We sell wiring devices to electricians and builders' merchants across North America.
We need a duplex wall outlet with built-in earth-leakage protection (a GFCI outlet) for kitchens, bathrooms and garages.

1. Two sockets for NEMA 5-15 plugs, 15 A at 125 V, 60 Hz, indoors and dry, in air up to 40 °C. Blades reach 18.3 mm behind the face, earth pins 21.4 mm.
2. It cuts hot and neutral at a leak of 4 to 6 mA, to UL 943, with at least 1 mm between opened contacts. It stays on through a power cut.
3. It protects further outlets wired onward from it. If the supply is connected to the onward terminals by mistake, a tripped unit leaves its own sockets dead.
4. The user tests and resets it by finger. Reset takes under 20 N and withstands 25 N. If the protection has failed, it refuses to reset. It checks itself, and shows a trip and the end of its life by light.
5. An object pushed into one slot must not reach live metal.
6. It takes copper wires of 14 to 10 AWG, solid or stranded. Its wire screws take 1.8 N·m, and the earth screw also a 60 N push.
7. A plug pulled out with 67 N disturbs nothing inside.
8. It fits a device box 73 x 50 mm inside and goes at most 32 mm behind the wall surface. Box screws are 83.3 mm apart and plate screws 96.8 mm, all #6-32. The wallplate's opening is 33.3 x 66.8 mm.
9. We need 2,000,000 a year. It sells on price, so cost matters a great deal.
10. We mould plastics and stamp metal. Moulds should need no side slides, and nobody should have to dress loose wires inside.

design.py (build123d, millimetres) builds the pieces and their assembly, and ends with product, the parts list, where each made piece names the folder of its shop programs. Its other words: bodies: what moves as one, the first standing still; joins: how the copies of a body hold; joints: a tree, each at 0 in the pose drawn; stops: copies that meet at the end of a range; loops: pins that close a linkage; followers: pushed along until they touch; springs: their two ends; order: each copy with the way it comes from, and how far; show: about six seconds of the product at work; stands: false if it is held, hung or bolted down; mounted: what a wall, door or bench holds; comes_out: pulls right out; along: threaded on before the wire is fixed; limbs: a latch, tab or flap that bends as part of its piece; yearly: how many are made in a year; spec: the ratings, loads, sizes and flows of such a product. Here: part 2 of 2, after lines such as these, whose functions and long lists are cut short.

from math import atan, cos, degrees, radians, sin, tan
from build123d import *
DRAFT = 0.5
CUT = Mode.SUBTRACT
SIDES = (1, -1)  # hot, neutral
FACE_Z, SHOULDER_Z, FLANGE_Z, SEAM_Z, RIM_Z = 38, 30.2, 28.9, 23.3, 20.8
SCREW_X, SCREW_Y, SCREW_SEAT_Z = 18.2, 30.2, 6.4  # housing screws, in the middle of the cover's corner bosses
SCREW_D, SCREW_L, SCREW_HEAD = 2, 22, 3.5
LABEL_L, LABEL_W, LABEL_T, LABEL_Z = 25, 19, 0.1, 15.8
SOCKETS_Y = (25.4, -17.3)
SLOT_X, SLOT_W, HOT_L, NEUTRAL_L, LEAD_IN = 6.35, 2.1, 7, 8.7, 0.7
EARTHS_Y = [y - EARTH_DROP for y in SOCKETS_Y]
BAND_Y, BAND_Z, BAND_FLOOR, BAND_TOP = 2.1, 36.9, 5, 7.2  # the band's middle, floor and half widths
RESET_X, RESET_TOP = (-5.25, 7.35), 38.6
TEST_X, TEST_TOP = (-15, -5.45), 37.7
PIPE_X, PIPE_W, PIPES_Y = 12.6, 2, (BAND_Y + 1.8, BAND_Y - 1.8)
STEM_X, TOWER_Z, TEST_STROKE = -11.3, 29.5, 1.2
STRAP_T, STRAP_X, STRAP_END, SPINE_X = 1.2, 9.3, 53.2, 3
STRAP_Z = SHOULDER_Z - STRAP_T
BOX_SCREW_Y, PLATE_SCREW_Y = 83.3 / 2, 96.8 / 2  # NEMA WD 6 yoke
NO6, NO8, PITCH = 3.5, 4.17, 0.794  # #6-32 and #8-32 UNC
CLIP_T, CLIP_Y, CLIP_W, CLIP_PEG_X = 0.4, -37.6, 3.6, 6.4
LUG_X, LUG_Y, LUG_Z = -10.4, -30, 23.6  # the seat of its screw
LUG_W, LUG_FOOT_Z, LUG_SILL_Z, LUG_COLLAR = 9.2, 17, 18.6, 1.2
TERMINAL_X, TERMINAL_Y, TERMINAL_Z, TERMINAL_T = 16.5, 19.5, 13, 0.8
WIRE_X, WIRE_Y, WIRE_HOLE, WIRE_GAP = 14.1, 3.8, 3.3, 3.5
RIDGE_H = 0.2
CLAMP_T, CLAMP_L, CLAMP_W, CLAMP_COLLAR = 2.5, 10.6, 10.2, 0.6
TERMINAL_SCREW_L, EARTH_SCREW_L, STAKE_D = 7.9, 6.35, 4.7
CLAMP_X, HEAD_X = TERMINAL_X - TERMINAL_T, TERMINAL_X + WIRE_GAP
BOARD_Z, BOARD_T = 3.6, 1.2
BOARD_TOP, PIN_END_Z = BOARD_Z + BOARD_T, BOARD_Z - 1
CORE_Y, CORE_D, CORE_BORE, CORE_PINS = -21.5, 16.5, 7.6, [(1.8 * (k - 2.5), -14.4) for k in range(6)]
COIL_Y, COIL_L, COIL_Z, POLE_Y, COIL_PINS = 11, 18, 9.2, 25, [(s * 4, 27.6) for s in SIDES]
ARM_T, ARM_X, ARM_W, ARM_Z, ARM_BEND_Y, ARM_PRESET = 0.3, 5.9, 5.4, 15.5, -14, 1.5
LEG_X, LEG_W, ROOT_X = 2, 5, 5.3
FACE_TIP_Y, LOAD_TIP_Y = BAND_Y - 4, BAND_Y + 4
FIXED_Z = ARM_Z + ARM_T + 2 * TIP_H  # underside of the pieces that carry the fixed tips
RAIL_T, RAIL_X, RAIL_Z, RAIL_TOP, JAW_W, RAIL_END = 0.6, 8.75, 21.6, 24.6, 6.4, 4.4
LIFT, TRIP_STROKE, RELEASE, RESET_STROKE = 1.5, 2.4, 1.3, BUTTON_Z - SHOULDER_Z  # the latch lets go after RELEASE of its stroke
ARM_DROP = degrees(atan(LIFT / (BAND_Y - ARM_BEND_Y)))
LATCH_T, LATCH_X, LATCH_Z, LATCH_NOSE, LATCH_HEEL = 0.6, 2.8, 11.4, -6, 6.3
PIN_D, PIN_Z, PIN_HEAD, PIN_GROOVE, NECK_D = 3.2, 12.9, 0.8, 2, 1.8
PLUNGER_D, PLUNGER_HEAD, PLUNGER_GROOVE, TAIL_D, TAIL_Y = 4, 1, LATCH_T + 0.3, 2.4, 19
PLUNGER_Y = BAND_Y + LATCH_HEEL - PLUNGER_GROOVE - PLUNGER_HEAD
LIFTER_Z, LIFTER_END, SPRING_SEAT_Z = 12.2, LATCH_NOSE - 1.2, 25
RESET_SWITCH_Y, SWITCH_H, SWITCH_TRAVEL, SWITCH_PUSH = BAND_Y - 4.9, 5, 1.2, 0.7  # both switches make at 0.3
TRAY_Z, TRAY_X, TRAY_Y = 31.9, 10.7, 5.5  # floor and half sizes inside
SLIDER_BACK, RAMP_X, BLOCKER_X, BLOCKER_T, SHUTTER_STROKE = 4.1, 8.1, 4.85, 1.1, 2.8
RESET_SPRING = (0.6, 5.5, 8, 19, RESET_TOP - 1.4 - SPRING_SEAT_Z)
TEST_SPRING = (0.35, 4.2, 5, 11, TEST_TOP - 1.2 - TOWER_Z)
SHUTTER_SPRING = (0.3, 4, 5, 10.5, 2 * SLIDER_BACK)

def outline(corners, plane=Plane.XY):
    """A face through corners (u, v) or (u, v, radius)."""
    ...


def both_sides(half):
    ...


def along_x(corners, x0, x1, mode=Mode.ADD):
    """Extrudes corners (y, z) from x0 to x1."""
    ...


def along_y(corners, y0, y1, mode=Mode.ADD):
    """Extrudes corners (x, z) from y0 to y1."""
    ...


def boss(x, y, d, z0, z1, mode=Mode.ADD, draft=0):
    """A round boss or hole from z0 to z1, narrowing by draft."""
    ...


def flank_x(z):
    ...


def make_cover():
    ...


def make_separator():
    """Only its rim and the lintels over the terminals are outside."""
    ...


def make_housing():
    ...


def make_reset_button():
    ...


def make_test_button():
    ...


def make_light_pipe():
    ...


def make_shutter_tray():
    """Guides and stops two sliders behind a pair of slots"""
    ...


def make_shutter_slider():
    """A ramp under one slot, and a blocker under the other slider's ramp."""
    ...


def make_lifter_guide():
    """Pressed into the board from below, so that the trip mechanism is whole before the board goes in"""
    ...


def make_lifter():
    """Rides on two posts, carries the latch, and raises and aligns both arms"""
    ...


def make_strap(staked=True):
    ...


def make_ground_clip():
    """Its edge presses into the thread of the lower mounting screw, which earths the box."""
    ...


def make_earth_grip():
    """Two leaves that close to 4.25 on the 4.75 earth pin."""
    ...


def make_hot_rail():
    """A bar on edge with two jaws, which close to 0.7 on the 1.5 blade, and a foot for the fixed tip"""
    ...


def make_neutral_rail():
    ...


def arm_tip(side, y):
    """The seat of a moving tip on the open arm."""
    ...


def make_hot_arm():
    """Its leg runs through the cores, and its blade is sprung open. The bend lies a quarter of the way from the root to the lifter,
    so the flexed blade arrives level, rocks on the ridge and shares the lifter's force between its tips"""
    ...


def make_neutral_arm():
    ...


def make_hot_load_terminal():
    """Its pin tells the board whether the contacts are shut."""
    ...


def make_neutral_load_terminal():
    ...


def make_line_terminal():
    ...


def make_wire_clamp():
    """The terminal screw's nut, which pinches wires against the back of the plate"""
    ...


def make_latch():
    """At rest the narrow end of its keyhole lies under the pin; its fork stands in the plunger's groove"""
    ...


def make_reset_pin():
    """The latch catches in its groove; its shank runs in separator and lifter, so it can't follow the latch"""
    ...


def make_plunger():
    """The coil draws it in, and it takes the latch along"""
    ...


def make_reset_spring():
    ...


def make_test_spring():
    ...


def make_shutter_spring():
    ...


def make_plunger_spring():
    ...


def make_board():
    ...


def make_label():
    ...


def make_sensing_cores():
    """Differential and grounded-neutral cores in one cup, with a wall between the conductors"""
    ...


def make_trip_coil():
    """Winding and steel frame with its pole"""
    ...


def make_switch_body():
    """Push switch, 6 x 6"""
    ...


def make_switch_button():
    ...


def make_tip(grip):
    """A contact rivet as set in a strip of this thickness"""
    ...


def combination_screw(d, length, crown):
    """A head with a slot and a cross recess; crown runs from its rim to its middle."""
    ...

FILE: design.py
def make_mounting_screw():
    return combination_screw(NO6, 19, [(3.8, 0), (3.8, 0.5, 0.3), (1.7, 2.2, 4.5), (0, 2.2)])


def make_terminal_screw(length):
    return combination_screw(NO8, length, [(4.2, 0, 0.4), (4.2, 1.1, 0.6), (3.3, 1.9, 0.8), (1.5, 2.3, 8), (0, 2.3)])

def make_staked_screw():
    """Its end is staked behind the clamp, so it backs out no further than drawn"""
    with BuildPart() as screw:
        add(make_terminal_screw(TERMINAL_SCREW_L))
        boss(0, 0, STAKE_D, CLAMP_X - CLAMP_T - CLAMP_COLLAR - HEAD_X, 0.3 - TERMINAL_SCREW_L)
    return screw.part

def make_retainer():
    """Keeps the upper mounting screw in the strap"""
    with BuildPart() as washer:
        boss(0, 0, 7, 0, -0.5)
        boss(0, 0, NO6, 0, -0.5, CUT)
    return washer.part


def make_housing_screw():
    """Forms its own thread in the cover"""
    r, head, top = SCREW_D / 2, SCREW_HEAD / 2, 1.6
    with BuildPart() as screw:
        with BuildSketch(Plane.XZ):
            add(outline([(0, -SCREW_L), (r - 0.3, -SCREW_L), (r, 0.3 - SCREW_L), (r, 0), (head, 0), (head, top - 0.5), (head - 0.5, top), (0, top)]))
        revolve(axis=Axis.Z)
        for along in along_x, along_y:
            along(both_sides([(0.4, 0.4), (1, top)]), -0.25, 0.25, CUT)
    return screw.part


UPRIGHT = Location((0, 0, STRAP_END), (90, 0, 0))
TERMINALS = [(s, e) for e in SIDES for s in SIDES]  # load hot, load neutral, line hot, line neutral
SHUTTER_Z = TRAY_Z + SHUTTER_SPRING[1] / 2 + 0.05


def put(x=0, y=0, z=0, turn=(0, 0, 0)):
    return UPRIGHT * Location((x, y, z), turn)


def at(x, y, z):
    return list(put(x, y, z).position)


if __name__ == "__main__":
    tray, slider, shutter_spring, pipe = make_shutter_tray(), make_shutter_slider(), make_shutter_spring(), make_light_pipe()
    grip, line_terminal, clamp, switch = make_earth_grip(), make_line_terminal(), make_wire_clamp(), make_switch_body()
    moving_tip, face_tip, load_tip = make_tip(ARM_T), make_tip(RAIL_T), make_tip(TERMINAL_T)
    terminal_screw, mounting_screw, housing_screw = make_staked_screw(), make_mounting_screw(), make_housing_screw()
    assembly = Compound(children=[
        put() * make_housing(),  # Housing-1
        put() * make_separator(),  # Separator-1
        put() * make_cover(),  # Cover-1
        *[put(s * SCREW_X, e * SCREW_Y, SCREW_SEAT_Z, (180, 0, 0)) * housing_screw for s, e in TERMINALS],  # Housing screw
        put(flank_x(LABEL_Z), 0, LABEL_Z, (0, 90 + DRAFT, 0)) * make_label(),  # Label-1
        put() * make_strap(),  # Strap-1
        put(0, CLIP_Y) * make_ground_clip(),  # Ground clip-1
        *[put(0, y) * grip for y in EARTHS_Y],  # Earth grip
        put(LUG_X, LUG_Y, LUG_Z, (90, 0, 0)) * make_terminal_screw(EARTH_SCREW_L),  # Earth screw-1
        put(0, BOX_SCREW_Y, SHOULDER_Z, (0, 0, 30)) * mounting_screw,  # Mounting screw-1
        put(0, -BOX_SCREW_Y, SHOULDER_Z + 1.5, (0, 0, 40)) * mounting_screw,  # Mounting screw-2
        put(0, BOX_SCREW_Y, STRAP_Z) * make_retainer(),  # Screw retainer-1
        put() * make_hot_rail(),  # Hot rail-1
        put() * make_neutral_rail(),  # Neutral rail-1
        put() * make_hot_load_terminal(),  # Hot load terminal-1
        put() * make_neutral_load_terminal(),  # Neutral load terminal-1
        *[put(0, -TERMINAL_Y, 0, (0, 0, a)) * line_terminal for a in (0, 180)],  # Line terminal
        *[put(s * CLAMP_X, e * TERMINAL_Y, TERMINAL_Z, (0, -s * 90, 0)) * clamp for s, e in TERMINALS],  # Wire clamp
        *[put(HEAD_X, e * TERMINAL_Y, TERMINAL_Z, (0, 90, a)) * terminal_screw for e, a in zip(SIDES, (90, 50))],  # Hot screw
        *[put(-HEAD_X, e * TERMINAL_Y, TERMINAL_Z, (0, -90, 0)) * terminal_screw for e in SIDES],  # Neutral screw
        put(z=BOARD_Z) * make_board(),  # Board-1
        put() * make_sensing_cores(),  # Sensing cores-1
        put() * make_hot_arm(),  # Hot arm-1
        put() * make_neutral_arm(),  # Neutral arm-1
        *[UPRIGHT * arm_tip(s, y) * moving_tip for s in SIDES for y in (FACE_TIP_Y, LOAD_TIP_Y)],  # Moving tip
        *[put(s * ARM_X, FACE_TIP_Y, FIXED_Z, (180, 0, 0)) * face_tip for s in SIDES],  # Face tip
        *[put(s * ARM_X, LOAD_TIP_Y, FIXED_Z, (180, 0, 0)) * load_tip for s in SIDES],  # Load tip
        put() * make_trip_coil(),  # Trip coil-1
        put(0, PLUNGER_Y, COIL_Z, (-90, 0, 0)) * make_plunger(),  # Plunger-1
        put(0, TAIL_Y, COIL_Z, (-90, 0, 0)) * make_plunger_spring(),  # Plunger spring-1
        put() * make_lifter_guide(),  # Lifter guide-1
        put(0, BAND_Y) * make_lifter(),  # Lifter-1
        put(0, BAND_Y) * make_latch(),  # Latch-1
        put(0, BAND_Y) * make_reset_button(),  # Reset button-1
        put(0, BAND_Y, PIN_Z) * make_reset_pin(),  # Reset pin-1
        put(0, BAND_Y, SPRING_SEAT_Z) * make_reset_spring(),  # Reset spring-1
        put(0, RESET_SWITCH_Y, BOARD_TOP) * switch,  # Reset switch-1
        put(0, RESET_SWITCH_Y, BOARD_TOP) * make_switch_button(),  # Reset switch button-1
        put(0, BAND_Y) * make_test_button(),  # Test button-1
        put(STEM_X, BAND_Y, TOWER_Z) * make_test_spring(),  # Test spring-1
        put(STEM_X, BAND_Y, BOARD_TOP) * switch,  # Test switch-1
        put(STEM_X, BAND_Y, BOARD_TOP) * make_switch_button(),  # Test switch button-1
        *[put(PIPE_X, y) * pipe for y in PIPES_Y],  # Light pipe
        *[put(0, y) * tray for y in SOCKETS_Y],  # Shutter tray
        *[put(0, y, 0, (0, 0, a)) * slider for y in SOCKETS_Y for a in (0, 180)],  # Shutter slider
        *[put(-SLIDER_BACK, y, SHUTTER_Z, (0, 90, 0)) * shutter_spring for y in SOCKETS_Y],  # Shutter spring
    ])

FRONT, BACK, UP, DOWN, RIGHT, LEFT = [0, -1, 0], [0, 1, 0], [0, 0, 1], [0, 0, -1], [1, 0, 0], [-1, 0, 0]
IVORY = "#e6dab8 plastic"
SCREWS = ["Hot screw-1", "Neutral screw-1", "Hot screw-2", "Neutral screw-2"]
PLATES = ["Hot load terminal-1", "Neutral load terminal-1", "Line terminal-1", "Line terminal-2"]
RAILS, PLUG_PULL = ["Hot rail-1", "Neutral rail-1"], 67
ARMS = {"hot arm": ("Hot arm-1", 1, ["Moving tip-1", "Moving tip-2"]), "neutral arm": ("Neutral arm-1", -1, ["Moving tip-3", "Moving tip-4"])}
GAPS = {k: WIRE_GAP - RIDGE_H * (e > 0) for k, (s, e) in enumerate(TERMINALS, 1)}  # how far each clamp opens
CAUGHT = PIN_Z + PIN_HEAD - LATCH_Z  # the button's travel at which the pin's head is just under the latch


def made(name, material, finish, **more):
    return {name: {"folder": name.lower().replace(" ", "_"), "material": material, "finish": finish, **more}}


def bought(name, sold_as, material, finish, **more):
    return {name: {"bought": sold_as, "material": material, "finish": finish, **more}}


def thread(male, d, start, end, pitch=PITCH):
    return {"male": male, "d": d, "pitch": pitch, "from": start, "to": end}


def copies(name, count):
    return [f"{name}-{k + 1}" for k in range(count)]


def slide(name, place, axis, lo, hi, on="frame", **more):
    return {"name": name, "type": "slide", "on": on, "moves": name, "at": place, "axis": axis, "range": [lo, hi], **more}


def stop(joint, value, *between):
    return {"joint": joint, "at": value, "between": list(between)}


def step(what, way, travel):
    return {"put": [what] if isinstance(what, str) else what, "from": way, "travel": travel}


def group(name, first, *steps):
    return {"group": name, "steps": [{"put": [first]}, *steps]}


def shank(d, length, pitch=PITCH):
    return [thread(True, d, [0, 0, 0], [0, 0, -length], pitch)]


TIP = "silver contact rivet 5 x 1.5, shank 2.5 x 2, 20 A, as set"
SWITCH = "SMD push switch 6 x 6 x 5 with overtravel, 2 N, makes at 0.3 of 1.2 mm"

product = {
    "name": "Duplex GFCI receptacle, 15 A 125 V",
    "yearly": 2000000,
    "pieces": {
        **made("Cover", "PA6 V0", IVORY),
        **made("Separator", "PBT-GF30 V0", "#dcdedb plastic"),
        **made("Housing", "PVC", "#cfcdc8 plastic"),
        **made("Reset button", "PA6 V0", IVORY),
        **made("Test button", "PA6 V0", IVORY),
        **made("Light pipe", "PC V0", "#6e6a63 plastic"),
        **made("Shutter tray", "PBT-GF30 V0", "#8f8570 plastic"),
        **made("Shutter slider", "PA6 V0", "#cfc8bb plastic"),
        **made("Lifter", "PBT-GF30 V0", "black plastic"),
        **made("Lifter guide", "PBT-GF30 V0", "black plastic"),
        **made("Label", "PET", "white plastic"),

        **made("Strap", "galvanised steel DX51D", "zinc steel", set=True,
               threads=[thread(False, NO8, [LUG_X, LUG_Y, LUG_Z], [LUG_X, LUG_Y + STRAP_T + LUG_COLLAR, LUG_Z])]),
        **made("Ground clip", "brass C260", "brass", flexible=True),
        **made("Earth grip", "phosphor bronze", "phosphor bronze", flexible=True),
        **made("Hot rail", "brass C260", "brass"),
        **made("Neutral rail", "brass C260", "brass"),
        **made("Hot load terminal", "brass C260", "brass"),
        **made("Neutral load terminal", "brass C260", "brass"),
        **made("Line terminal", "brass C260", "brass"),
        **made("Hot arm", "copper", "copper", flexible=True),  # both arms: hard-rolled C15100, copper with 0.1 % of zirconium against relaxing
        **made("Neutral arm", "copper", "copper", flexible=True),
        **made("Wire clamp", "steel DC01", "zinc steel", threads=[thread(False, NO8, [0, 0, 0], [0, 0, CLAMP_T + CLAMP_COLLAR])]),
        **made("Latch", "stainless steel 420", "steel"),
        **made("Reset pin", "cold-heading steel C10C", "nickel"),
        **made("Plunger", "cold-heading steel C10C", "nickel"),
        **made("Reset spring", "spring steel", "steel"),
        **made("Test spring", "spring steel", "steel"),
        **made("Shutter spring", "spring steel", "steel"),
        **made("Plunger spring", "spring steel", "steel"),
        **made("Board", "FR4", "green"),  # trip, test and reset need no program; that of the self-test and the lamps is left out
        **bought("Sensing cores", "GFCI current transformer pair 1000:1 and 200:1 with test turn, 20 A", "ferrite", "white plastic", grams=6),
        **bought("Trip coil", "GFCI trip solenoid coil 120 V 40 ohm, pulse duty, in steel frame", "copper wire", "copper", grams=7),
        **bought("Reset switch", SWITCH, "pa6", "black plastic"),
        **bought("Reset switch button", SWITCH, "pom", "grey plastic"),
        **bought("Test switch", SWITCH, "pa6", "black plastic"),
        **bought("Test switch button", SWITCH, "pom", "grey plastic"),
        **bought("Moving tip", TIP, "copper", "silver"),
        **bought("Face tip", TIP, "copper", "silver"),
        **bought("Load tip", TIP, "copper", "silver"),
        **bought("Hot screw", "terminal screw #8-32 x 5/16, combination head, brass plated", "steel", "brass", set=True, threads=shank(NO8, TERMINAL_SCREW_L)),
        **bought("Neutral screw", "terminal screw #8-32 x 5/16, combination head, nickel plated", "steel", "nickel", set=True, threads=shank(NO8, TERMINAL_SCREW_L)),
        **bought("Earth screw", "grounding screw #8-32 x 1/4, combination head, green", "steel", "green paint", threads=shank(NO8, EARTH_SCREW_L)),
        **bought("Mounting screw", "device screw #6-32 x 3/4, combination head, nickel plated", "steel", "nickel", threads=shank(NO6, 19)),
        **bought("Screw retainer", "fibre retaining washer #6", "fibre", "brown", threads=[thread(False, NO6, [0, 0, 0], [0, 0, -0.5])]),
        **bought("Housing screw", f"thread-forming screw for plastics {SCREW_D} x {SCREW_L}, pan head, flat end", "steel", "zinc steel", threads=shank(SCREW_D, SCREW_L, -0.9)),
    },
    "bodies": {
        "frame": ["Housing-1"],
        "reset": ["Reset button-1", "Reset pin-1"],
        "test": ["Test button-1"],
        "lifter": ["Lifter-1"],
        "latch": ["Latch-1"],
        "trip": ["Plunger-1"],
        "reset switch": ["Reset switch button-1"],
        "test switch": ["Test switch button-1"],
        "earth screw": ["Earth screw-1"],
        **{f"shutter {k}": [f"Shutter slider-{k}"] for k in (1, 2, 3, 4)},
        **{f"clamp {k}": [f"Wire clamp-{k}"] for k in (1, 2, 3, 4)},
        **{f"screw {k}": [screw] for k, screw in enumerate(SCREWS, 1)},
    },
    "joins": [
        ["Reset pin-1", "Reset button-1", "press"],  # knurled, and up to its shoulder
        ["Lifter guide-1", "Board-1", "press"],
        ["Label-1", "Housing-1", "glue"],
        *[["Strap-1", piece, "stake"] for piece in ("Ground clip-1", "Earth grip-1", "Earth grip-2")],
        *[[tip, arm, "stake"] for arm, _, tips in ARMS.values() for tip in tips],
        *[[tip, rail, "stake"] for tip, rail in zip(copies("Face tip", 2), RAILS)],
        *[[tip, plate, "stake"] for tip, plate in zip(copies("Load tip", 2), PLATES)],
        *[[piece, "Board-1", "solder"] for piece in (PLATES[0], *PLATES[2:], "Hot arm-1", "Neutral arm-1", "Sensing cores-1", "Trip coil-1", "Reset switch-1", "Test switch-1")],
    ],
    "joints": [
        slide("reset", at(0, BAND_Y, RESET_TOP), BACK, 0, RESET_STROKE, after={"trip": TRIP_STROKE}),
        slide("test", at(STEM_X, BAND_Y, TEST_TOP), BACK, 0, TEST_STROKE),
        slide("trip", at(0, TAIL_Y, COIL_Z), UP, 0, TRIP_STROKE),
        slide("lifter", at(0, BAND_Y, LIFTER_Z), FRONT, -SWITCH_PUSH, LIFT, after={"trip": TRIP_STROKE}),
        slide("latch", at(0, BAND_Y, LATCH_Z), UP, 0, TRIP_STROKE, on="lifter"),
        slide("reset switch", at(0, RESET_SWITCH_Y, BOARD_TOP + SWITCH_H), BACK, 0, SWITCH_TRAVEL),
        slide("test switch", at(STEM_X, BAND_Y, BOARD_TOP + SWITCH_H), BACK, 0, SWITCH_TRAVEL),
        *[slide(f"shutter {k}", at(0, SOCKETS_Y[k > 2], SHUTTER_Z), RIGHT if k % 2 else LEFT, 0, SHUTTER_STROKE) for k in (1, 2, 3, 4)],
        *[slide(f"clamp {k}", at(s * CLAMP_X, e * TERMINAL_Y, TERMINAL_Z), [-s, 0, 0], 0, GAPS[k]) for k, (s, e) in enumerate(TERMINALS, 1)],
        *[{"name": f"screw {k}", "type": "screw", "on": f"clamp {k}", "moves": f"screw {k}", "at": at(s * HEAD_X, e * TERMINAL_Y, TERMINAL_Z),
           "axis": [-s, 0, 0], "pitch": PITCH, "range": [0, 360 * GAPS[k] / PITCH]} for k, (s, e) in enumerate(TERMINALS, 1)],
        {"name": "earth screw", "type": "screw", "on": "frame", "moves": "earth screw", "at": at(LUG_X, LUG_Y, LUG_Z),
         "axis": UP, "pitch": PITCH, "range": [-360 * (EARTH_SCREW_L + 0.5) / PITCH, 0], "comes_out": True},
    ],
    "limbs": [{"name": name, "of": arm, "box": [[s * ARM_X - ARM_W, CORE_Y + LEG_W / 2 + 0.1, LIFTER_Z], [s * ARM_X + ARM_W, 10, FIXED_Z]],
               "at": at(s * ARM_X, ARM_BEND_Y, ARM_Z + ARM_T / 2), "axis": RIGHT, "range": [-ARM_PRESET, ARM_DROP + 0.2], "with": tips} for name, (arm, s, tips) in ARMS.items()],
    "loops": [{"between": ["latch", "trip"], "type": "slot", "at": at(0, BAND_Y + LATCH_HEEL - LATCH_T / 2, COIL_Z), "axis": UP, "along": FRONT}],
    "followers": [
        *[{"joint": arm, "between": [arm, "Lifter-1"], "toward": -1} for arm in ARMS],
        {"joint": "reset switch", "between": ["Reset switch button-1", "Lifter-1"], "toward": -1},
        {"joint": "test switch", "between": ["Test switch button-1", "Test button-1"], "toward": -1},
    ],
    "stops": [
        stop("reset", 0, "Reset button-1", "Cover-1"), stop("reset", RESET_STROKE, "Reset button-1", "Strap-1"),
        stop("test", 0, "Test button-1", "Cover-1"), stop("test", TEST_STROKE, "Test button-1", "Separator-1"),
        stop("trip", 0, "Plunger-1", "Lifter guide-1"), stop("trip", TRIP_STROKE, "Plunger-1", "Trip coil-1"),
        stop("lifter", -SWITCH_PUSH, "Lifter-1", "Board-1"), stop("lifter", LIFT, "Moving tip-1", "Face tip-1"),
        stop("earth screw", 0, "Earth screw-1", "Strap-1"),
        *[stop(f"shutter {k}", end, f"Shutter slider-{k}", f"Shutter tray-{(k + 1) // 2}") for k in (1, 2, 3, 4) for end in (0, SHUTTER_STROKE)],
        *[stop(f"screw {k}", 0, screw, f"Wire clamp-{k}") for k, screw in enumerate(SCREWS, 1)],
        *[stop(f"clamp {k}", 0, f"Wire clamp-{k}", plate) for k, plate in enumerate(PLATES, 1)],
        *[stop(f"clamp {k}", GAPS[k], *pair) for k, pair in enumerate(zip(SCREWS, PLATES), 1)],
    ],
    "springs": [
        {"copy": "Reset spring-1", "from": ["frame", at(0, BAND_Y, SPRING_SEAT_Z)], "to": ["reset", at(0, BAND_Y, SPRING_SEAT_Z + RESET_SPRING[4])]},
        {"copy": "Test spring-1", "from": ["frame", at(STEM_X, BAND_Y, TOWER_Z)], "to": ["test", at(STEM_X, BAND_Y, TOWER_Z + TEST_SPRING[4])]},
        {"copy": "Plunger spring-1", "from": ["trip", at(0, TAIL_Y, COIL_Z)], "to": ["frame", at(0, POLE_Y, COIL_Z)]},
        *[{"copy": f"Shutter spring-{k}", "from": [f"shutter {2 * k - 1}", at(-SLIDER_BACK, y, SHUTTER_Z)], "to": [f"shutter {2 * k}", at(SLIDER_BACK, y, SHUTTER_Z)]}
          for k, y in enumerate(SOCKETS_Y, 1)],
    ],
    "order": [
        group("strap", "Strap-1", step(["Ground clip-1", *copies("Earth grip", 2)], FRONT, 8), step("Earth screw-1", DOWN, 30)),
        *[group(name, arm, step(tips, FRONT, 5)) for name, (arm, _, tips) in ARMS.items()],
        *[group(f"rail {k}", rail, step(f"Face tip-{k}", BACK, 5)) for k, rail in enumerate(RAILS, 1)],
        *[group(f"load {k}", PLATES[k - 1], step(f"Load tip-{k}", BACK, 5), step(f"Wire clamp-{k}", UP, 15), step(SCREWS[k - 1], way, 10)) for k, way in ((1, RIGHT), (2, LEFT))],
        *[group(f"line {k}", f"Wire clamp-{k}", step(SCREWS[k - 1], way, 10)) for k, way in ((3, RIGHT), (4, LEFT))],
        group("solenoid", "Trip coil-1", step("Plunger spring-1", DOWN, 20), step("Plunger-1", DOWN, 20)),
        group("lifter", "Lifter-1", step("Latch-1", UP, 15)),
        group("reset", "Reset button-1", step("Reset pin-1", BACK, 10)),
        *[group(f"sliders {k}", f"Shutter slider-{2 * k - 1}", step(f"Shutter slider-{2 * k}", DOWN, 15), step(f"Shutter spring-{k}", FRONT, 8)) for k in (1, 2)],
        group("board", "Board-1", step(["Reset switch-1", "Reset switch button-1"], FRONT, 10), step(["Test switch-1", "Test switch button-1"], FRONT, 10),
              step("Lifter guide-1", BACK, 10), step(["Sensing cores-1", *PLATES[2:]], FRONT, 15),
              *[step(f"@{name}", FRONT, 20) for name in ("solenoid", "lifter", "hot arm", "neutral arm", "load 1")]),
        {"put": ["Housing-1"]},
        *[step(f"@{name}", FRONT, 25) for name in ("board", "line 3", "line 4", "load 2")],
        step("Separator-1", FRONT, 15),
        *[step(f"@{name}", FRONT, 20) for name in ("rail 1", "rail 2", "strap")],
        step([*copies("Shutter tray", 2), *copies("Light pipe", 2), "Reset spring-1", "Test spring-1"], FRONT, 30),
        *[step(name, FRONT, 30) for name in ("@sliders 1", "@sliders 2", "@reset", "Test button-1", "Cover-1")],
        step(copies("Housing screw", 4), BACK, 30),
        step("Label-1", RIGHT, 5),
        step(copies("Mounting screw", 2), FRONT, 25),
        step("Screw retainer-1", BACK, 25),
    ],

    "show": [
        {"move": {"reset": PIN_Z - LATCH_Z - LATCH_T}, "seconds": 0.4},  # the pin lands on the latch
        {"move": {"reset": PIN_Z - LATCH_Z - LATCH_T + SWITCH_PUSH, "lifter": -SWITCH_PUSH}, "seconds": 0.2},  # and starts a test
        {"move": {"trip": TRIP_STROKE}, "seconds": 0.2},
        {"move": {"reset": RESET_STROKE, "lifter": 0}, "seconds": 0.3},
        {"move": {"trip": 0}, "seconds": 0.2},
        {"move": {"reset": CAUGHT}, "seconds": 0.1},
        {"move": {"reset": CAUGHT - LIFT, "lifter": LIFT}, "seconds": 0.5},  # the contacts shut
        {"move": {f"shutter {k}": SHUTTER_STROKE for k in (1, 2, 3, 4)}, "seconds": 1},  # as a plug's blades push them
        {"move": {f"shutter {k}": 0 for k in (1, 2, 3, 4)}, "seconds": 0.8},
        {"move": {"test": TEST_STROKE}, "seconds": 0.5},
        {"move": {"trip": TRIP_STROKE}, "seconds": 0.2},
        {"move": {"reset": 0, "lifter": 0}, "seconds": 0.2},  # tripped
        {"move": {"trip": 0, "test": 0}, "seconds": 0.3},
        {"light": True, "seconds": 1},
    ],
    "stands": False,
    "mounted": ["Strap-1", *copies("Mounting screw", 2)],
    "spec": {"volts": 125, "watts": 125 * 15, "size": [None, None, 2 * STRAP_END], "loads": [
        {"joint": "reset", "newtons": 25},
        {"joint": "screw 1", "newton_metres": 1.8},
        {"joint": "earth screw", "newton_metres": 1.8},
        {"on": "Earth screw-1", "newtons": 60, "way": UP, "at": at(LUG_X, LUG_Y, LUG_Z)},
        *[{"on": rail, "newtons": PLUG_PULL / 2, "way": FRONT, "at": at(s * SLOT_X, SOCKETS_Y[0], RAIL_TOP)} for s, rail in zip(SIDES, RAILS)]]},
}
